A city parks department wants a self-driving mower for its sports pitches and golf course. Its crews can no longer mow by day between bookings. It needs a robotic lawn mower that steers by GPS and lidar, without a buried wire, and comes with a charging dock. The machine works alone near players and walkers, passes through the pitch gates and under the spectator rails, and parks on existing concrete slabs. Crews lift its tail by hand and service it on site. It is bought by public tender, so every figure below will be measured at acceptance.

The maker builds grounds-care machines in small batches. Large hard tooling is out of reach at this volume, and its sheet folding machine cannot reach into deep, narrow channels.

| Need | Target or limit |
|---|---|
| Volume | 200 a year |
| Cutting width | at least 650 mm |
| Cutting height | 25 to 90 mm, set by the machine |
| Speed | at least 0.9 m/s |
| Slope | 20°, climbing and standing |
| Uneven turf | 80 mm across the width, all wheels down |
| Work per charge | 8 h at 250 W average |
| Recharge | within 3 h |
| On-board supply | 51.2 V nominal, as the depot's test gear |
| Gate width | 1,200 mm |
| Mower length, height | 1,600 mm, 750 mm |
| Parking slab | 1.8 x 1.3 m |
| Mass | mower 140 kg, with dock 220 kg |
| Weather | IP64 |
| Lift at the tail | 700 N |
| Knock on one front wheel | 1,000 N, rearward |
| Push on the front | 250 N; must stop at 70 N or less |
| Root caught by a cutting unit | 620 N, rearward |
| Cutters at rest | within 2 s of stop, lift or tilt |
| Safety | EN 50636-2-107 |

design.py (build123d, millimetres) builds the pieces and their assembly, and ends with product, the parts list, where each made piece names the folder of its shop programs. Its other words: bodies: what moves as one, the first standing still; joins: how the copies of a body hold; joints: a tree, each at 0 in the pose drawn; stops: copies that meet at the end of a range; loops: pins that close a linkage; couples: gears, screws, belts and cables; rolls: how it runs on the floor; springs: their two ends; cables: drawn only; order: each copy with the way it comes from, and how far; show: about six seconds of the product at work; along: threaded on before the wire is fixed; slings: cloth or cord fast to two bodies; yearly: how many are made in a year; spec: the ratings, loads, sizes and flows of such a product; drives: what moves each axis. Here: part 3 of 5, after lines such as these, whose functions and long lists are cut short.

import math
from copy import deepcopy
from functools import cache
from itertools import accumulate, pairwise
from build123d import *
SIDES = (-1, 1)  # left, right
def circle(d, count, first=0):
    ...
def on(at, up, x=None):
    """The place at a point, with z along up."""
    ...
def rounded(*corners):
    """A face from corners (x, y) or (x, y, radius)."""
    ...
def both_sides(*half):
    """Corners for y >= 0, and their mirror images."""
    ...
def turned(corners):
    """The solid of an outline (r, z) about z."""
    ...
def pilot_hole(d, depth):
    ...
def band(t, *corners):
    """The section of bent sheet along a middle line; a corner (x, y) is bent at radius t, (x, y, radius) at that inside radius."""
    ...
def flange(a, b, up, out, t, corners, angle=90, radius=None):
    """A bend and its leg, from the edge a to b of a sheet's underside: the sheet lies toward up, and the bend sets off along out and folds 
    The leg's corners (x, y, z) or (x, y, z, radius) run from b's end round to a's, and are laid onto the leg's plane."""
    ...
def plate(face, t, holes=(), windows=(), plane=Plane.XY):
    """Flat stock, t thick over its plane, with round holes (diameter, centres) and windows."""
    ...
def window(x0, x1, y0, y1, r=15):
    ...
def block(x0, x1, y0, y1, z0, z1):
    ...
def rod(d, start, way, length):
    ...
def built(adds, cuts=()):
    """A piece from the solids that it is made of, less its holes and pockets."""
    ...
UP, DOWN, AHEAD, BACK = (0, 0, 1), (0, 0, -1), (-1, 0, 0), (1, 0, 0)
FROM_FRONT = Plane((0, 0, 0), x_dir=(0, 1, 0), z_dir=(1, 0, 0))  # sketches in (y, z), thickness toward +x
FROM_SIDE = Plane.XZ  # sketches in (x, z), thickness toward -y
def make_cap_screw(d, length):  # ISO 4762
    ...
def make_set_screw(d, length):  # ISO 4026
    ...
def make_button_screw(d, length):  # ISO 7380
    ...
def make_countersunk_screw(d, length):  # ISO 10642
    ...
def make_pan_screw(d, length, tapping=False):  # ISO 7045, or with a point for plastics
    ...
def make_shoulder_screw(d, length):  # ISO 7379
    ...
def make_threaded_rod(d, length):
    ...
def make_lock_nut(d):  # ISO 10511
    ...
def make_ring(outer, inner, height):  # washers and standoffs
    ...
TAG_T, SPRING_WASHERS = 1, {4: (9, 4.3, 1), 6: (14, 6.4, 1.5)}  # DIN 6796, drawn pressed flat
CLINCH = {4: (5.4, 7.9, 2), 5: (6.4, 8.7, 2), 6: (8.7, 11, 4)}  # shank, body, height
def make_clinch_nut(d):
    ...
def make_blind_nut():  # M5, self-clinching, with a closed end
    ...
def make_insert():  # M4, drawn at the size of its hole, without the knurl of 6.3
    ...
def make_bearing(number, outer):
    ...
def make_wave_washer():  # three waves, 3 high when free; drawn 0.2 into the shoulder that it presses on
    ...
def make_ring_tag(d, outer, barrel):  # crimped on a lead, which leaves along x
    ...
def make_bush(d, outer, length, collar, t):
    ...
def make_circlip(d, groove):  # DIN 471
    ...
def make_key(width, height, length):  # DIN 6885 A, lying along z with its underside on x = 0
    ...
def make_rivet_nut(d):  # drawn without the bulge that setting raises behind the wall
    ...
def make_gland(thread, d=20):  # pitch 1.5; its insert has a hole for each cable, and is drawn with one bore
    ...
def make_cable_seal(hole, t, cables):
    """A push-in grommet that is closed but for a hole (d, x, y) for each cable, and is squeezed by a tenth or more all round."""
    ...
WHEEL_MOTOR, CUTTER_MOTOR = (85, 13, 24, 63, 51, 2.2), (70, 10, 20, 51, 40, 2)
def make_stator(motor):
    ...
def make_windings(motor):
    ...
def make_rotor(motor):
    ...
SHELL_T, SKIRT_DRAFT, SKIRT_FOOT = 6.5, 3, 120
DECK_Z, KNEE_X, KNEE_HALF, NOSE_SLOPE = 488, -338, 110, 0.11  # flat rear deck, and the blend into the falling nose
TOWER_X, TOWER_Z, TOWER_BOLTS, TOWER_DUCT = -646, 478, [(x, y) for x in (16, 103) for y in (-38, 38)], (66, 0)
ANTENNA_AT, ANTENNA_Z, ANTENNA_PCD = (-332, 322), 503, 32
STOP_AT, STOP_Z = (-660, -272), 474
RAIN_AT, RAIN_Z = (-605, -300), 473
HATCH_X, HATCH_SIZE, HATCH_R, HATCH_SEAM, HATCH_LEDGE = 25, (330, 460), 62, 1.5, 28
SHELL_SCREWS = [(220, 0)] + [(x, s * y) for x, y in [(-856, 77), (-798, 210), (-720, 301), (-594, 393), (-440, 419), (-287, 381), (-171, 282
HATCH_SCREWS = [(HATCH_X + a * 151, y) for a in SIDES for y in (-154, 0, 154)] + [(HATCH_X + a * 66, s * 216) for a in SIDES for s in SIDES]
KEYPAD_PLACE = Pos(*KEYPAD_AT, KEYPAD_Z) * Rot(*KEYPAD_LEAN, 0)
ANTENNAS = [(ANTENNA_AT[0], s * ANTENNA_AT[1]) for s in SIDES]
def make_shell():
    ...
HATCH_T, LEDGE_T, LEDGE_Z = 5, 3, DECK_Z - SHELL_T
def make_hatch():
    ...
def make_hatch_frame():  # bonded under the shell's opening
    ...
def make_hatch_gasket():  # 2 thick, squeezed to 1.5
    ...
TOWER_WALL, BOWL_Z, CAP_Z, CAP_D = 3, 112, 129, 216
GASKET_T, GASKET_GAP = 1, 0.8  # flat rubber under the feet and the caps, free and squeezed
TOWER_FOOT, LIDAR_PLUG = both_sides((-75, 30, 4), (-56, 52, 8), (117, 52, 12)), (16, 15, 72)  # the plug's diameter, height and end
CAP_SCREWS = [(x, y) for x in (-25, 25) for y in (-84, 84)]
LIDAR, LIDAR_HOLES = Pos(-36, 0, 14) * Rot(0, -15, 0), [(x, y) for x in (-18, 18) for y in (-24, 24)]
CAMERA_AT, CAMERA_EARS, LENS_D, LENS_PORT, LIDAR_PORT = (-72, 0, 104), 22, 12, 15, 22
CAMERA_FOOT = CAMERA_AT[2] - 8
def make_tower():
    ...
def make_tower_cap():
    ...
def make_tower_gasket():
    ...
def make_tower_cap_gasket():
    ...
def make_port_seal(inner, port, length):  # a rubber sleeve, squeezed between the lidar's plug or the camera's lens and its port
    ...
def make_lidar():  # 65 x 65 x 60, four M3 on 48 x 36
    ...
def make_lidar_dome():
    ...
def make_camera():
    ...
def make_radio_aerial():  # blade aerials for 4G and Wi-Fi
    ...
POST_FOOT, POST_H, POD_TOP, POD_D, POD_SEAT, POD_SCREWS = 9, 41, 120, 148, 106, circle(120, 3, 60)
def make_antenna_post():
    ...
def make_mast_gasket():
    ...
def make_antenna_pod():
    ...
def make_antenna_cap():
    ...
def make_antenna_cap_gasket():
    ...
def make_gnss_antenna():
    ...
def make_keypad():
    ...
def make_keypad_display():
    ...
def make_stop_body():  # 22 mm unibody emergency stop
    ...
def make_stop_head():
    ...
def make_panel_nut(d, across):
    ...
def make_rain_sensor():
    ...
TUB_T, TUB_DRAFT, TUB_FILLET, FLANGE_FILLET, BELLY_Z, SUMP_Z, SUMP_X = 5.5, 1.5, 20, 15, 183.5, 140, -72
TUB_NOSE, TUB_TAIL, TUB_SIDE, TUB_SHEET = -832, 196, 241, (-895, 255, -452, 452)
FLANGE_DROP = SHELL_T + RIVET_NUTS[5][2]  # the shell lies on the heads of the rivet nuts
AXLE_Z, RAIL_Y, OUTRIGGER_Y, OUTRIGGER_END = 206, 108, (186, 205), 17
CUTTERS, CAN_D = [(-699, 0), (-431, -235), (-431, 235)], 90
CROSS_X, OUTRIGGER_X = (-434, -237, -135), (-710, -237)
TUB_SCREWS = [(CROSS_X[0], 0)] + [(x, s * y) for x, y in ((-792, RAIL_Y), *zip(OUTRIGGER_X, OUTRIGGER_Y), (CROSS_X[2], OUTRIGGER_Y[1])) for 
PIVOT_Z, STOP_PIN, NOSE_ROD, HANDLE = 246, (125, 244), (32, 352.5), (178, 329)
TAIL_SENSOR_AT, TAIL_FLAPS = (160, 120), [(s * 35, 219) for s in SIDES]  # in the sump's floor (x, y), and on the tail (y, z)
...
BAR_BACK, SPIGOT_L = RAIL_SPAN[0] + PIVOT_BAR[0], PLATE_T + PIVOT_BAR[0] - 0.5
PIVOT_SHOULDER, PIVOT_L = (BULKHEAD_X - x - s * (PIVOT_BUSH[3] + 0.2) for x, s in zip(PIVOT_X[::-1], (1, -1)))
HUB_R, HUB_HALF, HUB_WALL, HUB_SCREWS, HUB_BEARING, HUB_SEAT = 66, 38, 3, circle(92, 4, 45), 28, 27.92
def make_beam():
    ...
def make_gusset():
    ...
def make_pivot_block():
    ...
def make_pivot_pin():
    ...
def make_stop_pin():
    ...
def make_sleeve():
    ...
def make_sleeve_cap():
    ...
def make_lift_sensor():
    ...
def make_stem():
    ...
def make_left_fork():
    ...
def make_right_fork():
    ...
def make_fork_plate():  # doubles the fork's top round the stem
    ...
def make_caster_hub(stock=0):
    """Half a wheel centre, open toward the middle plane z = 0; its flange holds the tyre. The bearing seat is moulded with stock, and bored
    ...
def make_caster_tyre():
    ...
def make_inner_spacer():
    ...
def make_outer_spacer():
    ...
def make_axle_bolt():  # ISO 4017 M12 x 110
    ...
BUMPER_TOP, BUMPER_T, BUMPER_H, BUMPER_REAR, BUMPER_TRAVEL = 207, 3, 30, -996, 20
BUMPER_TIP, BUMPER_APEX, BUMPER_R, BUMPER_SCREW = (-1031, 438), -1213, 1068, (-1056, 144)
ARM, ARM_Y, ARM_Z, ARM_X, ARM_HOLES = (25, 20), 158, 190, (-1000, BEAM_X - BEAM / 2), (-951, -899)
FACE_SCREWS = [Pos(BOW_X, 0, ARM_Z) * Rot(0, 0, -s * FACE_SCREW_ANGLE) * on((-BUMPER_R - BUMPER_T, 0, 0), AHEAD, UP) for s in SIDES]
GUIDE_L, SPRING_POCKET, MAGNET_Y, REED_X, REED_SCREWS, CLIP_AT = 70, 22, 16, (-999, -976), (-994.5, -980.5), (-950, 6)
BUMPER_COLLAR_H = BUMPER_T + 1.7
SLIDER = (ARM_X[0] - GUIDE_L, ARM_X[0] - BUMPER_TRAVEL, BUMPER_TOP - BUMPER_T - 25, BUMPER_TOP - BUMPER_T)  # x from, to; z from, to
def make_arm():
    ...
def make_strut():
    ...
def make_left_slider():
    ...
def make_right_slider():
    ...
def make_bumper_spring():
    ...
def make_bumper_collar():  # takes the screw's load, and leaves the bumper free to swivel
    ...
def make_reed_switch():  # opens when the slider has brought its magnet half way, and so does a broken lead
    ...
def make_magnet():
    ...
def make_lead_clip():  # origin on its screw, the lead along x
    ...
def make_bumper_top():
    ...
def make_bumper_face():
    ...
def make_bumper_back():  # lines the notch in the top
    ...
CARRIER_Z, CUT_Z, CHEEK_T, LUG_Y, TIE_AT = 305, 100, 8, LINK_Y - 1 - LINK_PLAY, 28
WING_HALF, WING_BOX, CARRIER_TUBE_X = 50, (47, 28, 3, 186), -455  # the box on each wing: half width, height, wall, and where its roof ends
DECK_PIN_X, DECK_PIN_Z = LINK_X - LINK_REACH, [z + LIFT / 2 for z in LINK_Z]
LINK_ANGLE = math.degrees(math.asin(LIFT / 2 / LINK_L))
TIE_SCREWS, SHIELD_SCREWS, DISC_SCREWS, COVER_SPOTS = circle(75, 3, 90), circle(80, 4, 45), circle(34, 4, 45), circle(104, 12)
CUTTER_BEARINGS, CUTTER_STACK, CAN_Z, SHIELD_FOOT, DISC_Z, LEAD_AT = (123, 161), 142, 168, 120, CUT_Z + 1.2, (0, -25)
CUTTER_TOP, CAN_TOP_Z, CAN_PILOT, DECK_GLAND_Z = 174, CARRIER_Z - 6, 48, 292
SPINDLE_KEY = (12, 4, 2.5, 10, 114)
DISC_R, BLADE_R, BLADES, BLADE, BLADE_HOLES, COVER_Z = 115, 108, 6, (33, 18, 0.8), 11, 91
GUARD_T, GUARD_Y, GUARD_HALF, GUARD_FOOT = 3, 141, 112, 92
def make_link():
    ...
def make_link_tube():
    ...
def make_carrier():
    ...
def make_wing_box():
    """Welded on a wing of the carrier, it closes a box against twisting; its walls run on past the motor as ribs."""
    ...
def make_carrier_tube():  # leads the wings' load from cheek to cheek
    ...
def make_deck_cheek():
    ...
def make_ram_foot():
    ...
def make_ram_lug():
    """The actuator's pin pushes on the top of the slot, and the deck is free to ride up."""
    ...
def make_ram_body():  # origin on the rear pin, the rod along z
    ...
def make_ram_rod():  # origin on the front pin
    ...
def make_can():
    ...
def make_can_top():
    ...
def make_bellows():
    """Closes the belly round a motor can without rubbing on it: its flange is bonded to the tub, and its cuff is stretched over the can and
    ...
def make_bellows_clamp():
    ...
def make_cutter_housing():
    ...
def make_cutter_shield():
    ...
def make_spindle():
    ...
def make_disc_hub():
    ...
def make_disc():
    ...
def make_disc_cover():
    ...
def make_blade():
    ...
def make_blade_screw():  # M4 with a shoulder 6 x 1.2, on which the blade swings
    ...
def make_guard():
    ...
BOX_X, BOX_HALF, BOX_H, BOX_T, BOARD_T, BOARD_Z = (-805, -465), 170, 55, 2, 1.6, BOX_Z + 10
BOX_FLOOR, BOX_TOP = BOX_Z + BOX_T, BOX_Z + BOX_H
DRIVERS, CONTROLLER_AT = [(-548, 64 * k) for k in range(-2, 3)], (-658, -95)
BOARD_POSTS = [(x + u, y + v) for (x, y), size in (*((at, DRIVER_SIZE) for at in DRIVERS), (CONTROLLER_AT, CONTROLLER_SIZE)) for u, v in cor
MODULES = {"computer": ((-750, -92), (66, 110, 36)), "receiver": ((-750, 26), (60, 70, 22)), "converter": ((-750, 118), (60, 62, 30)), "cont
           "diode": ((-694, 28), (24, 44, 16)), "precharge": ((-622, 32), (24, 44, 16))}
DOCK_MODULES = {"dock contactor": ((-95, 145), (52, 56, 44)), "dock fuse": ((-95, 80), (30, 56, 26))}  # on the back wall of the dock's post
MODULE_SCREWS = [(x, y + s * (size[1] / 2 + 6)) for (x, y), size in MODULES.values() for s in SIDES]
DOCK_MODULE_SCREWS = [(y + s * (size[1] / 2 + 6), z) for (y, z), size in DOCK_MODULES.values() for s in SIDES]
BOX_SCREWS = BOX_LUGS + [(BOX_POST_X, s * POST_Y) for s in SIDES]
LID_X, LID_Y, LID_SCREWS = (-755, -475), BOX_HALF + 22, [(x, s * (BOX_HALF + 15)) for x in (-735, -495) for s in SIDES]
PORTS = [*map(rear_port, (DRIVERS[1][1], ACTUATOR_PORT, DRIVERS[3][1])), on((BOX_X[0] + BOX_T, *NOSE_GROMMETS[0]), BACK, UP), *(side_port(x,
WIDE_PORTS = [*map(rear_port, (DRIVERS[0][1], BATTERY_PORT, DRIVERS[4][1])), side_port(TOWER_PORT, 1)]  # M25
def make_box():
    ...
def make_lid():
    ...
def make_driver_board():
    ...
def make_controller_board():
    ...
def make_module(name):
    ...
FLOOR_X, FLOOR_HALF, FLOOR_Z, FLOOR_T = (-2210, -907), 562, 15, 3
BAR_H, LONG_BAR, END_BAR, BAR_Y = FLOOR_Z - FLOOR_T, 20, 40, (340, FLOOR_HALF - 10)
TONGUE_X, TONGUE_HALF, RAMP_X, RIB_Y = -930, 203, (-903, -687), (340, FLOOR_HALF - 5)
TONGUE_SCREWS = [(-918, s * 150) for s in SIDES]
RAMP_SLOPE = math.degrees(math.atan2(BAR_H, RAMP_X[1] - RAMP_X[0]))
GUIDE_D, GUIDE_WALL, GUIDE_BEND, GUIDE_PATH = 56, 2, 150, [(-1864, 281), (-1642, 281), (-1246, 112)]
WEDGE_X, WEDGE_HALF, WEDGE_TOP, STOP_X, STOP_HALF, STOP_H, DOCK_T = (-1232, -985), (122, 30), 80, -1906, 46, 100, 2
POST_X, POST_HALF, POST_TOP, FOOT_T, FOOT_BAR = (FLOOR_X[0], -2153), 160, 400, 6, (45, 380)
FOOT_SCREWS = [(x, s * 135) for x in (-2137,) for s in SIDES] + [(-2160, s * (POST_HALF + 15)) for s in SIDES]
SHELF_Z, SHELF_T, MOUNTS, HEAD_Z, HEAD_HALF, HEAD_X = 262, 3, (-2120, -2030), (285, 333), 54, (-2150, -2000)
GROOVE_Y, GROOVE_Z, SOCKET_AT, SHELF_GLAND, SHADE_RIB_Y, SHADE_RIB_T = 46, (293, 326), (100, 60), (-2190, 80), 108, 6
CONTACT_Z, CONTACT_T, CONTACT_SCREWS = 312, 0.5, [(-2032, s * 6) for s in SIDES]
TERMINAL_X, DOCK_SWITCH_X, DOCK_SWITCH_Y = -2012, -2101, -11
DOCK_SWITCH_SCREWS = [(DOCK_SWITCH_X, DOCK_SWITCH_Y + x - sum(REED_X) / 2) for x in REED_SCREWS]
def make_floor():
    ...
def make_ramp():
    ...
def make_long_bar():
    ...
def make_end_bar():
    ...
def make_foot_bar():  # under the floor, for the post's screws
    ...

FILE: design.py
def make_tongue():
    return plate(rounded(*both_sides((TONGUE_X, TONGUE_HALF), (RAMP_X[0], TONGUE_HALF))), FLOOR_T, [(6.6, TONGUE_SCREWS)])


def make_ramp_rib():
    x0, x1 = RAMP_X
    return plate(rounded((x0, 0), (x1 - 54, 0), (x1 - 54, BAR_H / 4), (x0, BAR_H)), PLATE_T, plane=FROM_SIDE.offset(-PLATE_T / 2))


def make_guide_rail():
    with BuildPart() as rail:
        with BuildLine() as path:
            FilletPolyline(*GUIDE_PATH, radius=GUIDE_BEND)
        with BuildSketch(Plane(GUIDE_PATH[0], z_dir=BACK)):
            Circle(GUIDE_D / 2)
            Circle(GUIDE_D / 2 - GUIDE_WALL, mode=Mode.SUBTRACT)
        sweep(path=path.line)
    return rail.part


def make_wedge():
    t, corners, walls = DOCK_T, [(x, half - 2 * DOCK_T) for x, half in zip(WEDGE_X, WEDGE_HALF)], []
    for s in SIDES:
        a, b = ((x, s * y) for x, y in corners)
        walls += flange((*a, WEDGE_TOP), (*b, WEDGE_TOP), DOWN, (corners[0][1] - corners[1][1], s * (b[0] - a[0]), 0), t, [(*b, FLOOR_Z), (*a, FLOOR_Z)])
    return built([plate(rounded(*both_sides(*corners)), t, plane=Plane.XY.offset(WEDGE_TOP - t)), *walls])


def stop_half(side):
    half = STOP_HALF - 1.5
    with BuildPart() as stop:
        with BuildSketch():
            add(band(3, (-120, side * half), (-1.5, side * half), (-1.5, 0)))
        extrude(amount=STOP_H)
        with BuildSketch(FROM_SIDE):
            add(rounded((0, 0), (0, STOP_H), (-33, STOP_H, 5), (-113, 40, 8), (-120, 0)))
        extrude(amount=STOP_HALF, both=True, mode=Mode.INTERSECT)
    return stop.part


def make_left_stop():
    return stop_half(-1)


def make_right_stop():
    return stop_half(1)


def make_post_foot():
    return plate(window(POST_X[0], -2121, -POST_HALF - 27, POST_HALF + 27, 4), FOOT_T, [(6.6, FOOT_SCREWS)], [window(POST_X[0] + 12, POST_X[1], 12 - POST_HALF, POST_HALF - 12, 4)])


def make_dock_post():
    (x0, x1), half, foot = POST_X, POST_HALF - DOCK_T / 2, FLOOR_Z + FOOT_T
    channel = plate(band(DOCK_T, (x1, -half), (x0 + DOCK_T / 2, -half), (x0 + DOCK_T / 2, half), (x1, half)), POST_TOP - foot, plane=Plane.XY.offset(foot))
    return built([channel], [rod(20.5, (x0, *SOCKET_AT), BACK, DOCK_T), *(rod(CLINCH[4][0], (x0, y, z), BACK, DOCK_T) for y, z in DOCK_MODULE_SCREWS)])

def make_hood():
    t, root, foot = DOCK_T, POST_HALF - DOCK_T, 250
    roof = Plane((POST_X[0] + 6, 0, 408), x_dir=(260, 0, 78), z_dir=(-78, 0, 260))  # its top face
    with BuildPart() as hood:
        with BuildSketch(roof):
            with BuildLine():
                Polyline((204, -root), (0, -root), (0, root), (204, root))
                ThreePointArc((204, root), (275, 0), (204, -root))
            make_face()
            with Locations(*((0, s * SHADE_RIB_Y) for s in SIDES)):
                Rectangle(2 * 52, SHADE_RIB_T + 1, mode=Mode.SUBTRACT)
        extrude(amount=-t)
        for s in SIDES:
            a, b = (roof.from_local_coords((x, s * root, 0)) for x in (0, 204))
            add(flange(a, b, -roof.z_dir, (0, s, 0), t, [(b.X + 1, 0, foot, 50), (a.X + 1, 0, foot)]))
    return hood.part


SHADE_HALF = 118


def make_shade():
    """The marker panel, with a flared roof and cheeks that keep the sun off it."""
    t, back, front, half, flare, radius = DOCK_T, POST_X[0] - DOCK_T, -2068, 106, 130, 20
    rise = math.radians(44)
    bend = math.pi / 2 - rise
    start = Vector(back + 2 * t * (1 - math.cos(bend)), 0, 772)
    roof = Plane(start, x_dir=(math.cos(rise), 0, math.sin(rise)), z_dir=(-math.sin(rise), 0, math.cos(rise)))  # its top face
    run, panel = (front - start.X) / math.cos(rise), [(half - 4, 762), (SHADE_HALF, 745), (SHADE_HALF, POST_TOP - 45)]
    with BuildPart() as shade:
        with BuildSketch(roof):
            add(rounded(*both_sides((0, half), (4, half + 3), (run, half + flare))))
        extrude(amount=-t)
        add(flange(start + Vector(0, -half + 4, 0), start + Vector(0, half - 4, 0), -roof.z_dir, -roof.x_dir, t,
                   [(back, y, z) for y, z in [*panel, *((-y, z) for y, z in panel[::-1])]], math.degrees(bend)))
        for s in SIDES:
            a, b = (roof.from_local_coords((x, s * y, 0)) for x, y in ((4, half + 3), (run, half + flare)))
            across = (b - a).cross(roof.z_dir) * -s
            facing = Vector(-abs(b.Y - a.Y), s * (b.X - a.X), 0).normalized()
            add(flange(a, b, -roof.z_dir, across, t, [(b.X + 2, b.Y + s * 18, 452, 70), (back + 5, s * (SHADE_HALF + 1), 418), (back + 5, s * (SHADE_HALF + 1), 742)], facing.get_angle(roof.z_dir), radius))
    return shade.part


def make_shade_stay():
    x, half = POST_X[0] - DOCK_T, 96
    with BuildPart() as stay:
        with BuildSketch(Plane((x - 44, 0, 392), x_dir=(0, 1, 0), z_dir=(44, 0, 250))):
            add(band(DOCK_T, (-half, -60), (-half, -1), (half, -1), (half, -60)))
        extrude(amount=160)
        add(block(x, x + 100, -200, 200, 0, 900), mode=Mode.SUBTRACT)
    return stay.part


def make_shade_rib():  # stands on the shelf, and ties the shade to the post
    x, foot = POST_X[0], SHELF_Z + SHELF_T
    edge = rounded((x + DOCK_T, foot), (x + 50, foot), (x + 50, POST_TOP + 30), (x + 12, 740), (x, 740), (x, POST_TOP + 1), (x + DOCK_T, POST_TOP + 1))
    return plate(edge, SHADE_RIB_T, plane=FROM_SIDE.offset(-SHADE_RIB_T / 2))


def make_marker_plate():
    return plate(window(-95, 95, 555, 745, 6), 2, plane=FROM_FRONT)


def make_shelf():
    return plate(rounded(*both_sides((POST_X[0] + DOCK_T, POST_HALF - 8), (POST_X[0] + 8, POST_HALF - DOCK_T), (-2080, POST_HALF - DOCK_T, 20), (-1985, 40, 20))), SHELF_T,
                 [(6.6, [(x, 0) for x in MOUNTS]), (20.5, [SHELF_GLAND])])


def make_rubber_mount():  # 20 x 20, stud below and tapped above
    return built([rod(20, (0, 0, 0), UP, 20), rod(6, (0, 0, 0), DOWN, 18)], [rod(6, (0, 0, 20), DOWN, 6)])


NOSE_SCREWS = [(s * 14, CONTACT_Z - 3) for s in SIDES]


def make_charge_head():
    """Its flanks centre it between the charge pins, and the contacts lie in grooves between them."""
    (x0, x1), (z0, z1), h = HEAD_X, HEAD_Z, GROOVE_Y
    return built([block(x0, x1, -HEAD_HALF, HEAD_HALF, z0, z1)],
                 [block(x0, x1, h, HEAD_HALF, *GROOVE_Z), block(x0, x1, -HEAD_HALF, -h, *GROOVE_Z), *(hole for x in MOUNTS for hole in (rod(6.6, (x, 0, z0), UP, 5), rod(12, (x, 0, z0 + 5), UP, z1 - z0))),
                  *(on((x, s * h, CONTACT_Z + z), (0, s, 0)) * pilot_hole(2.8, 14) for x, z in CONTACT_SCREWS for s in SIDES), *(on((x1, y, z), BACK) * pilot_hole(2.8, 14) for y, z in NOSE_SCREWS),
                  *(on((TERMINAL_X, s * h, CONTACT_Z), (0, s, 0)) * pilot_hole(10, 7) for s in SIDES), *(Pos(x, y, z1) * pilot_hole(2.3, 9) for x, y in DOCK_SWITCH_SCREWS)])


HEAD_NOSE = both_sides((HEAD_X[1], HEAD_HALF), (HEAD_X[1] + 16, HEAD_HALF), (HEAD_X[1] + 52, 20))


def make_head_nose():
    (z0, z1), x = HEAD_Z, HEAD_X[1]
    return built([plate(rounded(*HEAD_NOSE), z1 - z0 - 8, plane=Plane.XY.offset(z0 + 2))], [hole for y, z in NOSE_SCREWS for hole in (rod(3.8, (x, y, z), BACK, 4), rod(8, (x + 4, y, z), BACK, 60))])


def make_contact():
    """A bow that stands out to 62 from the head's middle, and that the charge pin presses in by 2 to 8; its free end bears on the head and slides."""
    y, crest = GROOVE_Y + CONTACT_T / 2, 62 - CONTACT_T / 2
    leaf = band(CONTACT_T, (HEAD_X[1] - 4, y), (-2040, y, 3), (-2082, crest, 3), (-2120, crest, 3), (-2144, GROOVE_Y + 0.05))
    holes = [(4.3, TERMINAL_X, 0), *((3.8, x, z) for x, z in CONTACT_SCREWS)]
    return built([plate(leaf, 24, plane=Plane.XY.offset(-12))], [rod(d, (x, GROOVE_Y, z), (0, 1, 0), 1) for d, x, z in holes])


def make_socket():
    return turned([(0, 14), (12, 14, 1), (12, 3), (14, 3), (14, 0), (10, 0), (10, -14), (0, -14)])


# ---------------------------------------------------------------- places
RAMP_PLACE = Pos(RAMP_X[0], 0, BAR_H) * Rot(0, RAMP_SLOPE, 0)
NOSE_UP = 0.73
POSE = Pos(0, 0, AXLE_Z) * Rot(0, NOSE_UP, 0) * Pos(0, 0, -AXLE_Z)
HERE = [Pos()]
TOWER_SEAT = [Pos(TOWER_X, 0, TOWER_Z)]
TOWER = [Pos(TOWER_X, 0, TOWER_Z + GASKET_GAP)]
MASTS = [Pos(x, y, ANTENNA_Z + GASKET_GAP + POST_FOOT) for x, y in ANTENNAS]
DRIVES = [on((0, 0, AXLE_Z), (0, s, 0), (-s, 0, 0)) for s in SIDES]
LEADS_AHEAD = [drive * Rot(0, 0, -90 * s) for drive, s in zip(DRIVES, SIDES)]
CASTERS = [Pos(BEAM_X, s * CASTER_Y) for s in SIDES]
CASTER_WHEELS = [caster * on((TRAIL, 0, CASTER_R), (0, s, 0), BACK) for caster, s in zip(CASTERS, SIDES)]
HALVES = [Pos(), Rot(180, 0, 0)]
ARMS = [Pos(0, s * ARM_Y, ARM_Z) * Rot(90 - 90 * s, 0, 0) for s in SIDES]
SPINDLES = [Pos(x, y) for x, y in CUTTERS]
LINKS = [Pos(LINK_X, s * (LINK_Y + LINK_T / 2), z) * Rot(0, LINK_ANGLE, 0) for z in LINK_Z for s in SIDES]
LINK_BUSHES = [link * on((x, way * s * LINK_T / 2, 0), (0, way * s, 0)) for link, s in zip(LINKS, SIDES * 2) for x, way in ((0, 1), (-LINK_L, -1))]
LINK_PINS = [on((LINK_X, s * INSIDE_Y, z), (0, -s, 0)) for z in LINK_Z for s in SIDES]
DECK_PINS = [on((DECK_PIN_X, s * LUG_Y, z), (0, s, 0)) for z in DECK_PIN_Z for s in SIDES]
RAM_WAY = Vector(RAM_HEAD[0] - RAM_FOOT[0], 0, RAM_HEAD[1] - RAM_FOOT[1]).normalized()
RAM_ENDS = [on((x, 0, z), RAM_WAY, (-RAM_WAY.Z, 0, RAM_WAY.X)) for x, z in (RAM_FOOT, RAM_HEAD)]
RAM_PINS = [on((x, -15, z), (0, 1, 0)) for x, z in (RAM_FOOT, RAM_HEAD)]
FORKS = [Pos(0, s * (RAM_FORK + LUG_T) / 2) for s in SIDES]
WHEEL_STOPS = [Pos(STOP_X, s * CASTER_Y, FLOOR_Z) for s in SIDES]
BUMPER_PINS = [(BUMPER_SCREW[0], s * BUMPER_SCREW[1]) for s in SIDES]
LEAD_CLIP = on((CLIP_AT[0], -ARM[0] / 2, CLIP_AT[1]), (0, -1, 0), BACK)
AXLE_SEALS = [Pos(0, s * TUB_SIDE, BELLY_Z) * Rot(-s * TUB_DRAFT, 0, 0) * on((0, 0, AXLE_Z - BELLY_Z), (0, s, 0), BACK) for s in SIDES]
ROUND_SPOTS, COAX_SPOTS = ([(PANEL_X, y) for y in sockets.values()] for sockets in (ROUND_SOCKETS, COAX_SOCKETS))
CHARGE_PINS = [(PIN_AT[0], s * PIN_AT[1]) for s in SIDES]
TERMINALS = [on((TERMINAL_X, s * (GROOVE_Y + CONTACT_T), CONTACT_Z), (0, s, 0), (-1, 0, -1)) for s in (1, -1)]


def tub_wall(x, spots, depth=0):
    """Places (y, z) on the tub's nose or tail, or depth inside it."""
    s = math.copysign(1, x)
    return [Pos(x, 0, BELLY_Z) * Rot(0, s * TUB_DRAFT, 0) * on((-s * depth, y, z - BELLY_Z), (s, 0, 0), UP) for y, z in spots]


def at(z, spots=((0, 0),), way=UP):
    return [on((x, y, z), way, BACK) for x, y in spots]


def facing(x, spots, way):
    return [on((x, y, z), way) for y, z in spots]


def pair(y, z):
    return [(s * y, z) for s in SIDES]


def key_at(shaft, width, depth, length, z):
    return [Pos(shaft / 2 - depth, 0, z)]


def fixed(piece, units=HERE, places=HERE):
    """A copy at each place of each unit."""
    return [unit * place * piece for unit in units for place in places]


def mower(piece, units=HERE, places=HERE):
    return fixed(piece, [POSE * unit for unit in units], places)


if __name__ == "__main__":
    assembly = Compound(children=[
        *mower(make_rail(), [Pos(0, s * RAIL_Y, FRAME_Z + TUBE / 2) * Rot(0, 0, -90) for s in SIDES]),  # Rail
        *mower(make_cross_tube(), at(FRAME_Z + TUBE / 2, [(x, 0) for x in CROSS_X[:2]])),  # Cross tube
        *mower(make_rear_tube(), at(FRAME_Z + TUBE / 2, [(CROSS_X[2], 0)])),  # Rear tube
        *mower(make_front_outrigger(), [Pos(OUTRIGGER_X[0], 0, FRAME_Z + TUBE / 2)], [Rot(0, 0, 180), Pos()]),  # Front outrigger
        *mower(make_rear_outrigger(), [Pos(OUTRIGGER_X[1], 0, FRAME_Z + TUBE / 2)], [Rot(0, 0, 180), Pos()]),  # Rear outrigger
        *mower(make_bulkhead(), [Pos(BULKHEAD_X, 0)]),  # Bulkhead
        *mower(make_pivot_bar()),  # Pivot bar
        *mower(make_lug(), at(BOX_Z, BOX_LUGS) + [Pos(HATCH_X + x, y, TRAY_Z) * Rot(0, 0, 90) for x, y in TRAY_SCREWS]),  # Lug
        *mower(make_box_post(), [Pos(BOX_POST_X, s * POST_Y) for s in SIDES]),  # Box post
        *mower(make_link_post(), [Pos(LINK_X, s * POST_Y) for s in SIDES]),  # Link post
        *mower(make_socket_panel(), at(POST_TOP_Z)),  # Socket panel
        *mower(make_button_screw(5, 12), at(POST_TOP_Z + PANEL_T, PANEL_SCREWS)),  # Panel screw
        *mower(make_panel_socket(12), at(POST_TOP_Z + PANEL_T, ROUND_SPOTS)),  # Round socket
        *mower(make_panel_nut(12, 18), at(POST_TOP_Z, ROUND_SPOTS)),  # Round socket nut
        *mower(make_panel_plug(12), at(POST_TOP_Z + PANEL_T, ROUND_SPOTS)),  # Round plug
        *mower(make_panel_socket(6), at(POST_TOP_Z + PANEL_T, COAX_SPOTS)),  # Coax socket
        *mower(make_panel_nut(6, 8), at(POST_TOP_Z, COAX_SPOTS)),  # Coax socket nut
        *mower(make_panel_plug(6), at(POST_TOP_Z + PANEL_T, COAX_SPOTS)),  # Coax plug
        *mower(make_ram_foot(), FORKS),  # Actuator foot
        *mower(make_drive_plate(), [Pos(0, -DRIVE_Y), Pos(0, DRIVE_Y + PLATE_T)]),  # Drive plate
        *mower(make_rear_plate(), [Pos(REAR_X, 0)]),  # Rear plate
        *mower(make_rivet_nut(6), at(FRAME_Z, TUB_SCREWS, DOWN)),  # Frame nut
        *mower(make_battery_tray(), [Pos(HATCH_X, 0, TRAY_Z)]),  # Battery tray
        *mower(make_clinch_nut(6), at(TRAY_Z, [(HATCH_X, s * BATTERY_SCREW_Y) for s in SIDES], DOWN)),  # Tray nut
        *mower(make_button_screw(5, 12), [Pos(HATCH_X, 0)], at(TRAY_Z + 3, TRAY_SCREWS)),  # Tray screw
        *mower(make_battery(), [Pos(HATCH_X, 0, TRAY_Z + 3)]),  # Battery
        *mower(make_cap_screw(6, 60), at(TRAY_Z + 3 + BATTERY_SEAT, [(HATCH_X, s * BATTERY_SCREW_Y) for s in SIDES])),  # Battery screw
        *mower(make_handle(), at(HANDLE[1])),  # Handle
        *mower(make_cap_screw(8, 20), facing(REAR_X, pair(*HANDLE), AHEAD)),  # Handle screw

        *mower(make_tub()),  # Tub
        *mower(make_ring(19, 6.7, 3), at(BELLY_Z, TUB_SCREWS, DOWN)),  # Tub washer
        *mower(make_button_screw(6, 25), at(BELLY_Z - 3, TUB_SCREWS, DOWN)),  # Tub screw
        *mower(make_rivet_nut(5), [land(x, y, FLANGE_DROP) for x, y in SHELL_SCREWS]),  # Rivet nut
        *mower(make_flange_tape()),  # Flange tape
        *mower(make_bellows(), SPINDLES),  # Bellows
        *mower(make_pivot_collar(), tub_wall(TUB_NOSE, [(0, PIVOT_Z)], COLLAR_DEPTH)),  # Pivot collar
        *mower(make_stop_collar(), tub_wall(TUB_NOSE, pair(*STOP_PIN), COLLAR_DEPTH)),  # Stop collar
        *mower(make_rod_collar(), tub_wall(TUB_NOSE, pair(*NOSE_ROD), COLLAR_DEPTH)),  # Rod collar
        *mower(make_handle_collar(), tub_wall(TUB_TAIL, pair(*HANDLE), COLLAR_DEPTH)),  # Handle collar
        *mower(make_cable_seal(20, TUB_T, [(5, 0, s * SEAL_PITCH / 2) for s in SIDES]), tub_wall(TUB_NOSE, NOSE_GROMMETS[:1])),  # Charge lead seal
        *mower(make_cable_seal(20, TUB_T, [(3, *spot) for spot in FRONT_LEADS]), tub_wall(TUB_NOSE, NOSE_GROMMETS[1:])),  # Bumper lead seal
        *mower(make_cable_seal(22.3, SHELL_T, DUCT_CABLES), TOWER_SEAT, at(0, [TOWER_DUCT])),  # Duct seal
        *mower(make_cable_seal(12.5, SHELL_T, [(3, 0, 0)]), at(ANTENNA_Z - SHELL_T, ANTENNAS, DOWN)),  # Antenna lead seal
        *mower(make_vent(), tub_wall(TUB_NOSE, [VENT_AT])),  # Vent
        *mower(make_panel_nut(12, 18), [*tub_wall(TUB_NOSE, [VENT_AT], TUB_T), Pos(*RAIN_AT, RAIN_Z - SHELL_T)]),  # Panel nut
        *mower(make_drain(), at(SUMP_Z + TUB_T, [DRAIN_AT])),  # Drain
        *mower(make_tail_sensor(), at(SUMP_Z, [TAIL_SENSOR_AT])),  # Tail sensor
        *mower(make_panel_nut(18, 24), at(SUMP_Z + TUB_T, [TAIL_SENSOR_AT], DOWN)),  # Tail sensor nut
        *mower(make_sounder(), tub_wall(TUB_NOSE, [SOUNDER_AT])),  # Sounder
        *mower(make_tail_flap(), tub_wall(TUB_TAIL, TAIL_FLAPS[:1])),  # Main switch
        *mower(make_tail_flap(), tub_wall(TUB_TAIL, TAIL_FLAPS[1:])),  # Service socket
        *mower(make_panel_nut(22, 26), tub_wall(TUB_NOSE, [SOUNDER_AT], TUB_T) + tub_wall(TUB_TAIL, TAIL_FLAPS, TUB_T)),  # Wall nut

        *mower(make_shell()),  # Shell
        *mower(make_ring(10, 5.3, 1), [land(x, y) for x, y in SHELL_SCREWS]),  # Shell washer
        *mower(make_button_screw(5, 30), [land(x, y, -1) for x, y in SHELL_SCREWS]),  # Shell screw
        *mower(make_hatch_frame(), at(LEDGE_Z - LEDGE_T, [(HATCH_X, 0)])),  # Hatch frame
        *mower(make_blind_nut(), at(LEDGE_Z - LEDGE_T, HATCH_SCREWS, DOWN)),  # Hatch nut
        *mower(make_hatch(), at(DECK_Z, [(HATCH_X, 0)])),  # Hatch
        *mower(make_hatch_gasket(), at(LEDGE_Z, [(HATCH_X, 0)])),  # Hatch gasket
        *mower(make_countersunk_screw(5, 16), at(DECK_Z, HATCH_SCREWS)),  # Hatch screw
        *mower(make_keypad(), [KEYPAD_PLACE]),  # Keypad
        *mower(make_keypad_display(), [KEYPAD_PLACE]),  # Display
        *mower(make_stop_body(), at(STOP_Z, [STOP_AT])),  # Stop switch
        *mower(make_stop_head(), at(STOP_Z, [STOP_AT])),  # Stop button
        *mower(make_panel_nut(22, 26), at(STOP_Z - SHELL_T, [STOP_AT])),  # Stop nut
        *mower(make_rain_sensor(), at(RAIN_Z, [RAIN_AT])),  # Rain sensor

        *mower(make_tower(), TOWER),  # Tower
        *mower(make_tower_gasket(), TOWER_SEAT),  # Tower gasket
        *mower(make_ring(10, 5.3, 1), TOWER_SEAT, at(-SHELL_T, TOWER_BOLTS, DOWN)),  # Tower washer
        *mower(make_button_screw(5, 16), TOWER_SEAT, at(-SHELL_T - 1, TOWER_BOLTS, DOWN)),  # Tower screw
        *mower(make_tower_cap_gasket(), TOWER, at(CAP_Z)),  # Tower cap gasket
        *mower(make_tower_cap(), TOWER, at(CAP_Z + GASKET_GAP)),  # Tower cap
        *mower(make_pan_screw(4.2, 32, True), TOWER, at(BOWL_Z, CAP_SCREWS, DOWN)),  # Tower cap screw
        *mower(make_lidar(), TOWER, [LIDAR]),  # Lidar
        *mower(make_lidar_dome(), TOWER, [LIDAR]),  # Lidar dome
        *mower(make_cap_screw(3, 8), [TOWER[0] * LIDAR], at(-4, LIDAR_HOLES, DOWN)),  # Lidar screw
        *mower(make_port_seal(LIDAR_PLUG[0], LIDAR_PORT, 13), [TOWER[0] * LIDAR], facing(LIDAR_PLUG[2] - 16, [(0, LIDAR_PLUG[1])], BACK)),  # Lidar seal
        *mower(make_camera(), TOWER, [Pos(CAMERA_AT)]),  # Camera
        *mower(make_port_seal(LENS_D, LENS_PORT, 6), TOWER, facing(CAMERA_AT[0] - 10, [CAMERA_AT[1:]], BACK)),  # Camera seal
        *mower(make_pan_screw(3, 8), TOWER, at(CAMERA_FOOT + 3, [(CAMERA_AT[0] + 6, s * CAMERA_EARS) for s in SIDES])),  # Camera screw
        *mower(make_radio_aerial(), TOWER, at(BOWL_Z + TOWER_WALL, [(-12, s * 68) for s in SIDES])),  # Radio aerial
        *mower(make_mast_gasket(), at(ANTENNA_Z, ANTENNAS)),  # Mast gasket
        *mower(make_antenna_post(), MASTS),  # Antenna post
        *mower(make_antenna_pod(), MASTS),  # Antenna pod
        *mower(make_insert(), MASTS, at(POST_H, circle(ANTENNA_PCD, 3), DOWN)),  # Pod insert
        *mower(make_ring(9, 4.3, 0.8), at(ANTENNA_Z, ANTENNAS), at(-SHELL_T, circle(ANTENNA_PCD, 3), DOWN)),  # Mast washer
        *mower(make_cap_screw(4, 65), at(ANTENNA_Z, ANTENNAS), at(-SHELL_T - 0.8, circle(ANTENNA_PCD, 3), DOWN)),  # Mast screw
        *mower(make_gnss_antenna(), MASTS, at(POD_SEAT)),  # GNSS antenna
        *mower(make_antenna_cap_gasket(), MASTS, at(POD_TOP)),  # Antenna cap gasket
        *mower(make_antenna_cap(), MASTS, at(POD_TOP + GASKET_GAP)),  # Antenna cap
        *mower(make_pan_screw(3.5, 13, True), MASTS, at(POD_TOP - 3, POD_SCREWS, DOWN)),  # Antenna cap screw

        *mower(make_nose_rod(), facing(BULKHEAD_X, pair(*NOSE_ROD), AHEAD)),  # Nose rod
        *mower(make_cap_screw(6, 16), facing(RAIL_SPAN[0], pair(*NOSE_ROD), BACK)),  # Nose rod screw
        *mower(make_pin_holder()),  # Pin holder
        *mower(make_button_screw(6, 35), facing(HOLDER_X - HOLDER - WASHER_T, pair(*NOSE_ROD), AHEAD)),  # Holder screw
        *mower(make_ring(18, 6.4, WASHER_T), facing(HOLDER_X - HOLDER, pair(*NOSE_ROD), AHEAD)),  # Holder washer
        *mower(make_charge_pin(), at(HOLDER_Z[0], CHARGE_PINS)),  # Charge pin
        *mower(make_ring(18, 6.4, WASHER_T), at(PIN_TAG_Z - WASHER_T, CHARGE_PINS)),  # Terminal washer
        *mower(make_ring_tag(6, 12, 7), at(PIN_TAG_Z, CHARGE_PINS)),  # Pin tag
        *mower(make_ring(*SPRING_WASHERS[6]), at(PIN_TAG_Z + TAG_T, CHARGE_PINS)),  # Pin spring washer
        *mower(make_button_screw(6, 16), at(PIN_TAG_Z + TAG_T + SPRING_WASHERS[6][2], CHARGE_PINS)),  # Terminal screw
        *mower(make_dock_magnet(), at(HOLDER_Z[0], [(PIN_AT[0], 0)], DOWN)),  # Dock magnet
        *mower(make_countersunk_screw(4, 16), at(HOLDER_Z[0] - DOCK_MAGNET[1], [(PIN_AT[0], 0)], DOWN)),  # Dock magnet screw

        *mower(make_motor_housing(), LEADS_AHEAD),  # Motor housing
        *mower(make_stator(WHEEL_MOTOR), DRIVES, at(STACK_Z)),  # Wheel stator
        *mower(make_windings(WHEEL_MOTOR), DRIVES, at(STACK_Z)),  # Wheel windings
        *mower(make_rotor(WHEEL_MOTOR), DRIVES, at(STACK_Z)),  # Wheel rotor
        *mower(make_rotor_shaft(), DRIVES),  # Rotor shaft
        *mower(make_bearing(6002, False), DRIVES, [Pos(0, 0, z) for z in ROTOR_BEARINGS]),  # Rotor bearing inner
        *mower(make_bearing(6002, True), DRIVES, [Pos(0, 0, z) for z in ROTOR_BEARINGS]),  # Rotor bearing outer
        *mower(make_wave_washer(), DRIVES, at(ROTOR_BEARINGS[1] + 9)),  # Rotor wave washer
        *mower(make_key(3, 3, 10), DRIVES, key_at(*ROTOR_KEYS[0])),  # Brake key
        *mower(make_key(4, 4, 10), DRIVES, key_at(*ROTOR_KEYS[1])),  # Rotor key
        *mower(make_end_shield(), DRIVES),  # End shield
        *mower(make_cap_screw(5, 65), DRIVES, at(SHIELD_Z, circle(MOTOR_PCD, 4, 45), DOWN)),  # Motor screw
        *mower(make_brake_body(), DRIVES),  # Brake
        *mower(make_brake_disc(), DRIVES),  # Brake disc
        *mower(make_brake_plate(), DRIVES),  # Brake plate
        *mower(make_cap_screw(4, 45), DRIVES, at(BRAKE_Z, BRAKE_SCREWS, DOWN)),  # Brake screw
        *mower(make_encoder(), DRIVES),  # Encoder
        *mower(make_encoder_disc(), DRIVES),  # Encoder disc
        *mower(make_set_screw(3, 8), DRIVES, [on(SET_SCREW, (0, -1, 0))]),  # Set screw
        *mower(make_cap_screw(3, 20), DRIVES, at(BRAKE_Z - 16, circle(ENCODER_PCD, 2), DOWN)),  # Encoder screw
        *mower(make_gearbox_case(), DRIVES),  # Gearbox
        *mower(make_gearbox_input(), DRIVES),  # Gearbox input
        *mower(make_gearbox_output(), DRIVES),  # Gearbox output
        *mower(make_cap_screw(5, 16), DRIVES, at(HOUSING_Z, GEARBOX_SCREWS)),  # Gearbox screw
        *mower(make_axle_housing(), DRIVES),  # Axle housing
        *mower(make_axle_seal(), AXLE_SEALS),  # Axle seal
        *mower(make_ring(11, 6.7, 1), DRIVES, at(HOUSING_Z + 20, circle(AXLE_PCD, 6))),  # Axle washer
        *mower(make_cap_screw(6, 35), DRIVES, at(HOUSING_Z + 21, circle(AXLE_PCD, 6))),  # Axle screw
        *mower(make_wheel_shaft(), DRIVES),  # Wheel shaft
        *mower(make_bearing(6205, False), DRIVES, [Pos(0, 0, z) for z in AXLE_BEARINGS]),  # Axle bearing inner
        *mower(make_bearing(6205, True), DRIVES, [Pos(0, 0, z) for z in AXLE_BEARINGS]),  # Axle bearing outer
        *mower(make_circlip(25, 23.9), DRIVES, at(HOUSING_Z - 1.2)),  # Axle circlip
        *mower(make_key(8, 7, 25), DRIVES, [p for z in AXLE_KEYS for p in key_at(25, 8, 4, 25, z)]),  # Axle key
        *mower(make_seal_sleeve(), DRIVES),  # Seal sleeve
        *mower(make_shaft_seal(), DRIVES, at(SEAL_Z)),  # Shaft seal
        *mower(make_wheel_hub(), DRIVES),  # Wheel hub
        *mower(make_hub_washer(), DRIVES, at(WEB_Z + RIM_WALL)),  # Hub washer

        *mower(make_cap_screw(10, 25), DRIVES, at(WEB_Z + RIM_WALL + HUB_WASHER_T)),  # Hub screw
        *mower(make_rim(), DRIVES),  # Rim
        *mower(make_tyre(), DRIVES, at(sum(RIM_Z) / 2)),  # Tyre
        *mower(make_clamp_ring(), DRIVES, at(WEB_Z + RIM_WALL)),  # Clamp ring
        *mower(make_button_screw(8, 20), DRIVES, at(WEB_Z + RIM_WALL + 3, circle(WHEEL_PCD, 6))),  # Wheel screw
        *mower(make_hub_cap(), DRIVES),  # Hub cap

        *mower(make_pivot_pin(), facing(BULKHEAD_X, [(0, PIVOT_Z)], AHEAD)),  # Pivot pin
        *mower(make_ring(40, 10.5, 2.5), facing(BAR_BACK, [(0, PIVOT_Z)], BACK) + facing(BULKHEAD_X - PIVOT_L, [(0, PIVOT_Z)], AHEAD)),  # Pivot washer
        *mower(make_cap_screw(10, 20), facing(BAR_BACK + 2.5, [(0, PIVOT_Z)], BACK) + facing(BULKHEAD_X - PIVOT_L - 2.5, [(0, PIVOT_Z)], AHEAD)),  # Pivot screw
        *mower(make_stop_pin(), facing(BULKHEAD_X, pair(*STOP_PIN), AHEAD)),  # Stop pin
        *mower(make_cap_screw(8, 45), facing(BAR_BACK, pair(*STOP_PIN), BACK)),  # Stop pin screw
        *mower(make_beam(), at(BEAM_Z, [(BEAM_X, 0)])),  # Beam
        *mower(make_pivot_block(), at(PIVOT_Z, [(BEAM_X, 0)])),  # Pivot block
        *mower(make_bush(PIVOT_D, *PIVOT_BUSH), [on((x, 0, PIVOT_Z), (s, 0, 0)) for x, s in zip(PIVOT_X, SIDES)]),  # Pivot bush
        *mower(make_sleeve(), CASTERS),  # Sleeve
        *mower(make_gusset(), [caster * Pos(0, 0, BEAM_TOP) * Rot(0, 0, 90 - 90 * s) for caster, s in zip(CASTERS, SIDES)]),  # Gusset
        *mower(make_sleeve_cap(), CASTERS),  # Sleeve cap
        *mower(make_lift_sensor(), CASTERS),  # Lift sensor
        *mower(make_o_ring(43, 2), CASTERS, at(sum(CAP_GROOVE[1:]) / 2)),  # Cap O-ring
        *mower(make_bearing(6005, False), CASTERS, [Pos(0, 0, z) for z in STEM_BEARINGS]),  # Swivel bearing inner
        *mower(make_bearing(6005, True), CASTERS, [Pos(0, 0, z) for z in STEM_BEARINGS]),  # Swivel bearing outer
        *mower(make_circlip(25, 23.9), CASTERS, at(STEM_CLIP + 0.05)),  # Stem circlip
        *mower(make_stem(), CASTERS),  # Stem
        *mower(make_left_fork(), CASTERS),  # Left fork
        *mower(make_right_fork(), CASTERS),  # Right fork
        *mower(make_fork_plate(), CASTERS, at(STEM_FOOT)),  # Fork plate
        *mower(make_caster_hub(), CASTER_WHEELS, HALVES),  # Caster hub
        *mower(make_caster_tyre(), CASTER_WHEELS),  # Caster tyre
        *mower(make_cap_screw(4, 16), CASTER_WHEELS, at(4, HUB_SCREWS)),  # Caster hub screw
        *mower(make_lock_nut(4), CASTER_WHEELS, at(-4, HUB_SCREWS, DOWN)),  # Caster hub nut
        *mower(make_bearing(6001, False), CASTER_WHEELS, [half * Pos(0, 0, HUB_BEARING) for half in HALVES]),  # Caster bearing inner
        *mower(make_bearing(6001, True), CASTER_WHEELS, [half * Pos(0, 0, HUB_BEARING) for half in HALVES]),  # Caster bearing outer
        *mower(make_inner_spacer(), CASTER_WHEELS),  # Inner spacer
        *mower(make_outer_spacer(), CASTER_WHEELS, HALVES),  # Outer spacer
        *mower(make_axle_bolt(), CASTER_WHEELS, at(FORK_HALF)),  # Caster bolt
        *mower(make_lock_nut(12), CASTER_WHEELS, at(-FORK_HALF, way=DOWN)),  # Caster nut

        *mower(make_arm(), ARMS),  # Bumper arm
        *mower(make_strut(), [Pos(0, s * ARM_Y) for s in SIDES]),  # Strut
        *mower(make_reed_switch(), ARMS, [Pos(0, -ARM[0] / 2 - 6)]),  # Reed switch
        *mower(make_pan_screw(3, 10), ARMS, [on((x, -ARM[0] / 2 - 6, 0), (0, -1, 0)) for x in REED_SCREWS]),  # Reed screw
        *mower(make_lead_clip(), ARMS, [LEAD_CLIP]),  # Lead clip
        *mower(make_pan_screw(3, 6), ARMS, [LEAD_CLIP * Pos(0, 0, 2)]),  # Clip screw
        *mower(make_shoulder_screw(10, GUIDE_L), ARMS, facing(ARM_X[0], [(0, 0)], AHEAD)),  # Bumper guide
        *mower(make_bumper_spring(), ARMS, facing(ARM_X[0], [(0, 0)], AHEAD)),  # Bumper spring
        *mower(make_left_slider(), [Pos(0, -ARM_Y)]),  # Left slider
        *mower(make_right_slider(), [Pos(0, ARM_Y)]),  # Right slider
        *mower(make_magnet(), ARMS, facing(SLIDER[1], [(-MAGNET_Y, 0)], BACK)),  # Magnet
        *mower(make_countersunk_screw(3, 10), ARMS, facing(SLIDER[1], [(-MAGNET_Y, 0)], BACK)),  # Magnet screw
        *mower(make_bumper_top()),  # Bumper top
        *mower(make_bumper_face()),  # Bumper face
        *mower(make_bumper_back()),  # Bumper back
        *mower(make_cap_screw(4, 10), FACE_SCREWS),  # Face screw
        *mower(make_lock_nut(4), FACE_SCREWS, at(-BUMPER_T, way=DOWN)),  # Face nut
        *mower(make_bumper_collar(), at(SLIDER[3], BUMPER_PINS)),  # Bumper collar
        *mower(make_button_screw(6, 20), at(SLIDER[3] + BUMPER_COLLAR_H, BUMPER_PINS)),  # Bumper screw

        *mower(make_link(), LINKS),  # Link
        *mower(make_link_tube(), [Pos(LINK_X, 0, LINK_Z[0]) * Rot(0, LINK_ANGLE, 0) * Pos(-TIE_AT, 0)]),  # Link tube
        *mower(make_bush(10, 12, 7, 18, 1), LINK_BUSHES),  # Link bush
        *mower(make_shoulder_screw(10, LINK_PIN), LINK_PINS),  # Link pin
        *mower(make_shoulder_screw(10, LINK_PIN), DECK_PINS),  # Deck pin
        *mower(make_ring(*LINK_WASHER), LINK_PINS + DECK_PINS, at(LINK_PIN - LINK_WASHER[2])),  # Link washer
        *mower(make_carrier(), at(CARRIER_Z)),  # Carrier
        *mower(make_deck_cheek(), [Pos(0, s * (LUG_Y - CHEEK_T / 2)) for s in SIDES]),  # Deck cheek
        *mower(make_wing_box(), at(CARRIER_Z + PLATE_T, [(CUTTERS[1][0], 0)]), [Rot(0, 0, 180), Pos()]),  # Wing box
        *mower(make_carrier_tube(), at(CARRIER_Z + PLATE_T + TUBE / 2, [(CARRIER_TUBE_X, 0)])),  # Carrier tube
        *mower(make_ram_lug(), FORKS),  # Actuator lug
        *mower(make_ram_body(), RAM_ENDS[:1]),  # Actuator
        *mower(make_ram_rod(), RAM_ENDS[1:]),  # Actuator rod
        *mower(make_shoulder_screw(6, 30), RAM_PINS),  # Actuator pin
        *mower(make_lock_nut(5), RAM_PINS, at(0, way=DOWN)),  # Actuator nut
        *mower(make_can(), SPINDLES),  # Motor can
        *mower(make_can_top(), SPINDLES),  # Can top
        *mower(make_bellows_clamp(), SPINDLES),  # Bellows clamp
        *mower(make_threaded_rod(5, 160), SPINDLES, at(CARRIER_Z + 15, TIE_SCREWS)),  # Tie rod
        *mower(make_lock_nut(5), SPINDLES, at(CARRIER_Z + PLATE_T, TIE_SCREWS)),  # Tie nut
        *mower(make_gland(12), SPINDLES, at(DECK_GLAND_Z)),  # Deck gland
        *mower(make_panel_nut(20, 24), SPINDLES, at(DECK_GLAND_Z - 5)),  # Deck gland nut
        *mower(make_cutter_housing(), SPINDLES),  # Cutter housing
        *mower(make_stator(CUTTER_MOTOR), SPINDLES, at(CUTTER_STACK)),  # Cutter stator
        *mower(make_windings(CUTTER_MOTOR), SPINDLES, at(CUTTER_STACK)),  # Cutter windings
        *mower(make_rotor(CUTTER_MOTOR), SPINDLES, at(CUTTER_STACK)),  # Cutter rotor
        *mower(make_spindle(), SPINDLES),  # Spindle
        *mower(make_bearing(6002, False), SPINDLES, [Pos(0, 0, z) for z in CUTTER_BEARINGS]),  # Spindle bearing inner
        *mower(make_bearing(6002, True), SPINDLES, [Pos(0, 0, z) for z in CUTTER_BEARINGS]),  # Spindle bearing outer
        *mower(make_wave_washer(), SPINDLES, at(CUTTER_BEARINGS[1] + 9)),  # Spindle wave washer
        *mower(make_cutter_shield(), SPINDLES),  # Cutter shield
        *mower(make_guard(), SPINDLES, [Pos(), Rot(0, 0, 180)]),  # Guard
        *mower(make_cap_screw(4, 20), SPINDLES, at(SHIELD_FOOT - GUARD_T, SHIELD_SCREWS, DOWN)),  # Shield screw
        *mower(make_key(4, 4, 10), SPINDLES, key_at(*SPINDLE_KEY)),  # Spindle key
        *mower(make_disc_hub(), SPINDLES),  # Disc hub
        *mower(make_ring(15, 5.3, 2), SPINDLES, at(101.5, way=DOWN)),  # Spindle washer
        *mower(make_cap_screw(5, 12), SPINDLES, at(99.5, way=DOWN)),  # Spindle screw
        *mower(make_disc(), SPINDLES),  # Disc
        *mower(make_cap_screw(4, 12), SPINDLES, at(DISC_Z, DISC_SCREWS, DOWN)),  # Disc screw
        *mower(make_insert(), SPINDLES, at(DISC_Z, circle(2 * BLADE_R, BLADES), DOWN)),  # Blade insert
        *mower(make_blade(), SPINDLES, [Rot(0, 0, 360 * k / BLADES) * Pos(BLADE_R, 0, CUT_Z + 0.2) for k in range(BLADES)]),  # Blade
        *mower(make_blade_screw(), SPINDLES, at(DISC_Z, circle(2 * BLADE_R, BLADES), DOWN)),  # Blade screw
        *mower(make_disc_cover(), SPINDLES),  # Disc cover
        *mower(make_pan_screw(3.5, 13, True), SPINDLES, at(COVER_Z + 4, COVER_SPOTS[::3], DOWN)),  # Cover screw

        *mower(make_box()),  # Electronics box
        *mower(make_button_screw(5, 12), at(BOX_FLOOR, BOX_SCREWS)),  # Box screw
        *mower(make_ring(4.2, 3, BOARD_Z - BOX_Z), at(BOX_Z, BOARD_POSTS)),  # Standoff
        *mower(make_clinch_nut(4), at(BOX_Z, MODULE_SCREWS, DOWN) + at(BOX_TOP - BOX_T, LID_SCREWS, DOWN)),  # Box nut
        *mower(make_gland(8), PORTS),  # Box gland
        *mower(make_panel_nut(20, 24), PORTS, at(-BOX_T)),  # Box gland nut
        *mower(make_gland(8, 25), WIDE_PORTS),  # Wide gland
        *mower(make_panel_nut(25, 30), WIDE_PORTS, at(-BOX_T)),  # Wide gland nut
        *mower(make_driver_board(), at(BOARD_Z, DRIVERS)),  # Driver board
        *mower(make_controller_board(), at(BOARD_Z, [CONTROLLER_AT])),  # Controller board
        *mower(make_pan_screw(3, 6), at(BOARD_Z + BOARD_T, BOARD_POSTS)),  # Board screw
        *mower(make_module("computer"), at(BOX_FLOOR, [MODULES["computer"][0]])),  # Computer
        *mower(make_module("receiver"), at(BOX_FLOOR, [MODULES["receiver"][0]])),  # RTK receiver
        *mower(make_module("converter"), at(BOX_FLOOR, [MODULES["converter"][0]])),  # Converter
        *mower(make_module("contactor"), at(BOX_FLOOR, [MODULES["contactor"][0]])),  # Contactor
        *mower(make_module("fuse"), at(BOX_FLOOR, [MODULES["fuse"][0]])),  # Fuse
        *mower(make_module("diode"), at(BOX_FLOOR, [MODULES["diode"][0]])),  # Charge diode
        *mower(make_module("precharge"), at(BOX_FLOOR, [MODULES["precharge"][0]])),  # Precharge module
        *mower(make_pan_screw(4, 8), at(BOX_FLOOR + 3, MODULE_SCREWS) + at(BOX_TOP + BOX_T, LID_SCREWS)),  # Module screw
        *mower(make_lid(), at(BOX_TOP)),  # Box lid

        *fixed(make_floor(), at(BAR_H)),  # Dock floor
        *fixed(make_foot_bar()),  # Foot bar
        *fixed(make_long_bar(), [Pos(0, s * y) for y in BAR_Y for s in SIDES]),  # Long bar
        *fixed(make_end_bar(), [Pos(x - s * END_BAR / 2, 0) for x, s in zip(FLOOR_X, SIDES)]),  # End bar
        *fixed(make_ramp(), [RAMP_PLACE]),  # Ramp
        *fixed(make_ramp_rib(), [Pos(0, s * y) for y in RIB_Y for s in SIDES]),  # Ramp rib
        *fixed(make_tongue(), at(BAR_H)),  # Tongue
        *fixed(make_button_screw(6, 12), at(FLOOR_Z, TONGUE_SCREWS)),  # Ramp screw
        *fixed(make_button_screw(6, 20), at(FLOOR_Z + FOOT_T, FOOT_SCREWS)),  # Foot screw
        *fixed(make_guide_rail(), at(FLOOR_Z + GUIDE_D / 2), HALVES),  # Guide rail
        *fixed(make_wedge()),  # Wedge
        *fixed(make_left_stop(), WHEEL_STOPS),  # Left stop
        *fixed(make_right_stop(), WHEEL_STOPS),  # Right stop
        *fixed(make_post_foot(), at(FLOOR_Z)),  # Post foot
        *fixed(make_dock_post()),  # Dock post
        *fixed(make_shelf(), at(SHELF_Z)),  # Shelf
        *fixed(make_gland(12), at(SHELF_Z, [SHELF_GLAND], DOWN)),  # Shelf gland
        *fixed(make_panel_nut(20, 24), at(SHELF_Z + SHELF_T, [SHELF_GLAND], DOWN)),  # Shelf gland nut
        *fixed(make_shade_rib(), [Pos(0, s * SHADE_RIB_Y) for s in SIDES]),  # Shade rib
        *fixed(make_hood()),  # Hood
        *fixed(make_shade()),  # Shade
        *fixed(make_shade_stay()),  # Shade stay
        *fixed(make_marker_plate(), [Pos(POST_X[0], 0)]),  # Marker plate
        *fixed(make_socket(), facing(POST_X[0], [SOCKET_AT], AHEAD)),  # Charger socket
        *fixed(make_panel_nut(20, 24), facing(POST_X[0] + DOCK_T, [SOCKET_AT], AHEAD)),  # Socket nut
        *fixed(make_clinch_nut(4), facing(POST_X[0], DOCK_MODULE_SCREWS, AHEAD)),  # Post nut
        *fixed(make_module("dock contactor"), [on((POST_X[0] + DOCK_T, *DOCK_MODULES["dock contactor"][0]), BACK, UP)]),  # Dock contactor
        *fixed(make_module("dock fuse"), [on((POST_X[0] + DOCK_T, *DOCK_MODULES["dock fuse"][0]), BACK, UP)]),  # Dock fuse
        *fixed(make_pan_screw(4, 8), facing(POST_X[0] + DOCK_T + 3, DOCK_MODULE_SCREWS, BACK)),  # Post screw
        *fixed(make_rubber_mount(), at(SHELF_Z + SHELF_T, [(x, 0) for x in MOUNTS])),  # Rubber mount
        *fixed(make_lock_nut(6), at(SHELF_Z, [(x, 0) for x in MOUNTS], DOWN)),  # Mount nut
        *fixed(make_charge_head()),  # Charge head
        *fixed(make_cap_screw(6, 10), at(HEAD_Z[0] + 5, [(x, 0) for x in MOUNTS])),  # Head screw
        *fixed(make_head_nose()),  # Head nose
        *fixed(make_contact(), at(CONTACT_Z), HALVES),  # Contact
        *fixed(make_pan_screw(3.5, 13, True), [on((x, s * (GROOVE_Y + CONTACT_T), CONTACT_Z + z), (0, s, 0)) for s in (1, -1) for x, z in CONTACT_SCREWS]),  # Contact screw
        *fixed(make_ring_tag(4, 9, 5.5), TERMINALS),  # Contact tag
        *fixed(make_ring(*SPRING_WASHERS[4]), TERMINALS, at(TAG_T)),  # Contact spring washer
        *fixed(make_pan_screw(4, 8), TERMINALS, at(TAG_T + SPRING_WASHERS[4][2])),  # Contact bolt
        *fixed(make_lock_nut(4), TERMINALS, at(-CONTACT_T, way=DOWN)),  # Contact nut
        *fixed(make_reed_switch(), [on((DOCK_SWITCH_X, DOCK_SWITCH_Y - sum(REED_X) / 2, HEAD_Z[1]), BACK, (0, 1, 0))]),  # Dock switch
        *fixed(make_pan_screw(2.9, 13, True), at(HEAD_Z[1] + 6, DOCK_SWITCH_SCREWS)),  # Dock switch screw
        *fixed(make_pan_screw(3.5, 16, True), facing(HEAD_X[1] + 4, NOSE_SCREWS, BACK)),  # Nose screw
    ])

# ---------------------------------------------------------------- pieces
S235, STAINLESS, ALU, ALU_SHEET, NYLON = "mild steel S235", "stainless steel 304", "aluminium 6061-T6", "aluminium 5052-H32", "PA6-GF30"
WHITE, WHITE_PAINT, GREY, DARK, BLACK, ZINC = "#eeeeee plastic", "#eeeeee paint", "#6c6c6c paint", "#4a4a4a paint", "#1c1c1c plastic", "zinc steel"
MADE = [
    ("ASA", WHITE, "Shell, Hatch, Tower cap, Antenna pod, Antenna cap"), ("ABS", "#5a5a5a plastic", "Tub"), ("foam", "black", "Hatch gasket, Pivot collar, Stop collar, Rod collar, Handle collar"),
    ("rubber NR", "black rubber", "Tyre, Caster tyre"), ("rubber EPDM", "black rubber", "Tower gasket, Tower cap gasket, Mast gasket, Antenna cap gasket"),
    ("aluminium A356", "#585858 paint", "Tower"), ("ASA", BLACK, "Hub cap"), ("acetal (POM)", "#585858 plastic", "Head nose"),
    (NYLON, "#e4e4e4 plastic", "Rim, Caster hub"), (NYLON, BLACK, "Disc, Disc cover"), ("acetal (POM)", BLACK, "Left slider, Right slider, Pin holder, Charge head"), ("PVC", BLACK, "Sleeve cap"),
    (S235, DARK, "Rail, Cross tube, Rear tube, Front outrigger, Rear outrigger, Bulkhead, Pivot bar, Lug, Box post, Link post, Actuator foot, Drive plate, Rear plate, Battery tray, Link, Link tube, Carrier, Deck cheek, Actuator lug, Guard"),
    (S235, DARK, "Wing box, Carrier tube"), ("structural steel S355", GREY, "Stem"),
    (S235, "#555555 paint", "Beam, Pivot block, Sleeve, Gusset, Bumper arm, Strut"), (S235, GREY, "Left fork, Right fork, Fork plate"),
    (S235, GREY, "Guide rail, Wedge, Left stop, Right stop, Post foot, Dock post, Shelf, Hood, Shade, Shade stay, Shade rib"), (S235, DARK, "Dock floor, Long bar, End bar, Foot bar, Ramp, Ramp rib, Tongue"),
    (ALU_SHEET, GREY, "Bumper top, Bumper face, Bumper back, Marker plate"), (ALU_SHEET, "aluminium", "Electronics box, Box lid, Hatch frame, Socket panel"),
    (ALU, WHITE_PAINT, "Antenna post"), (ALU, "aluminium", "Nose rod, Motor housing, End shield, Axle housing, Motor can, Can top, Cutter housing, Cutter shield, Disc hub"),
    ("steel C45", "steel", "Rotor shaft, Wheel shaft, Spindle"), ("steel C45", ZINC, "Wheel hub, Hub washer"), ("alloy steel 42CrMo4", ZINC, "Pivot pin, Stop pin"), (S235, ZINC, "Clamp ring, Inner spacer, Outer spacer"),
    (STAINLESS, "stainless steel", "Handle, Seal sleeve, Bumper spring, Bumper collar"), ("stainless steel 420", "stainless steel", "Blade"),
    ("brass C360", "nickel", "Charge pin"), ("phosphor bronze", "nickel", "Contact"), ("FR4", "green", "Driver board, Controller board")]
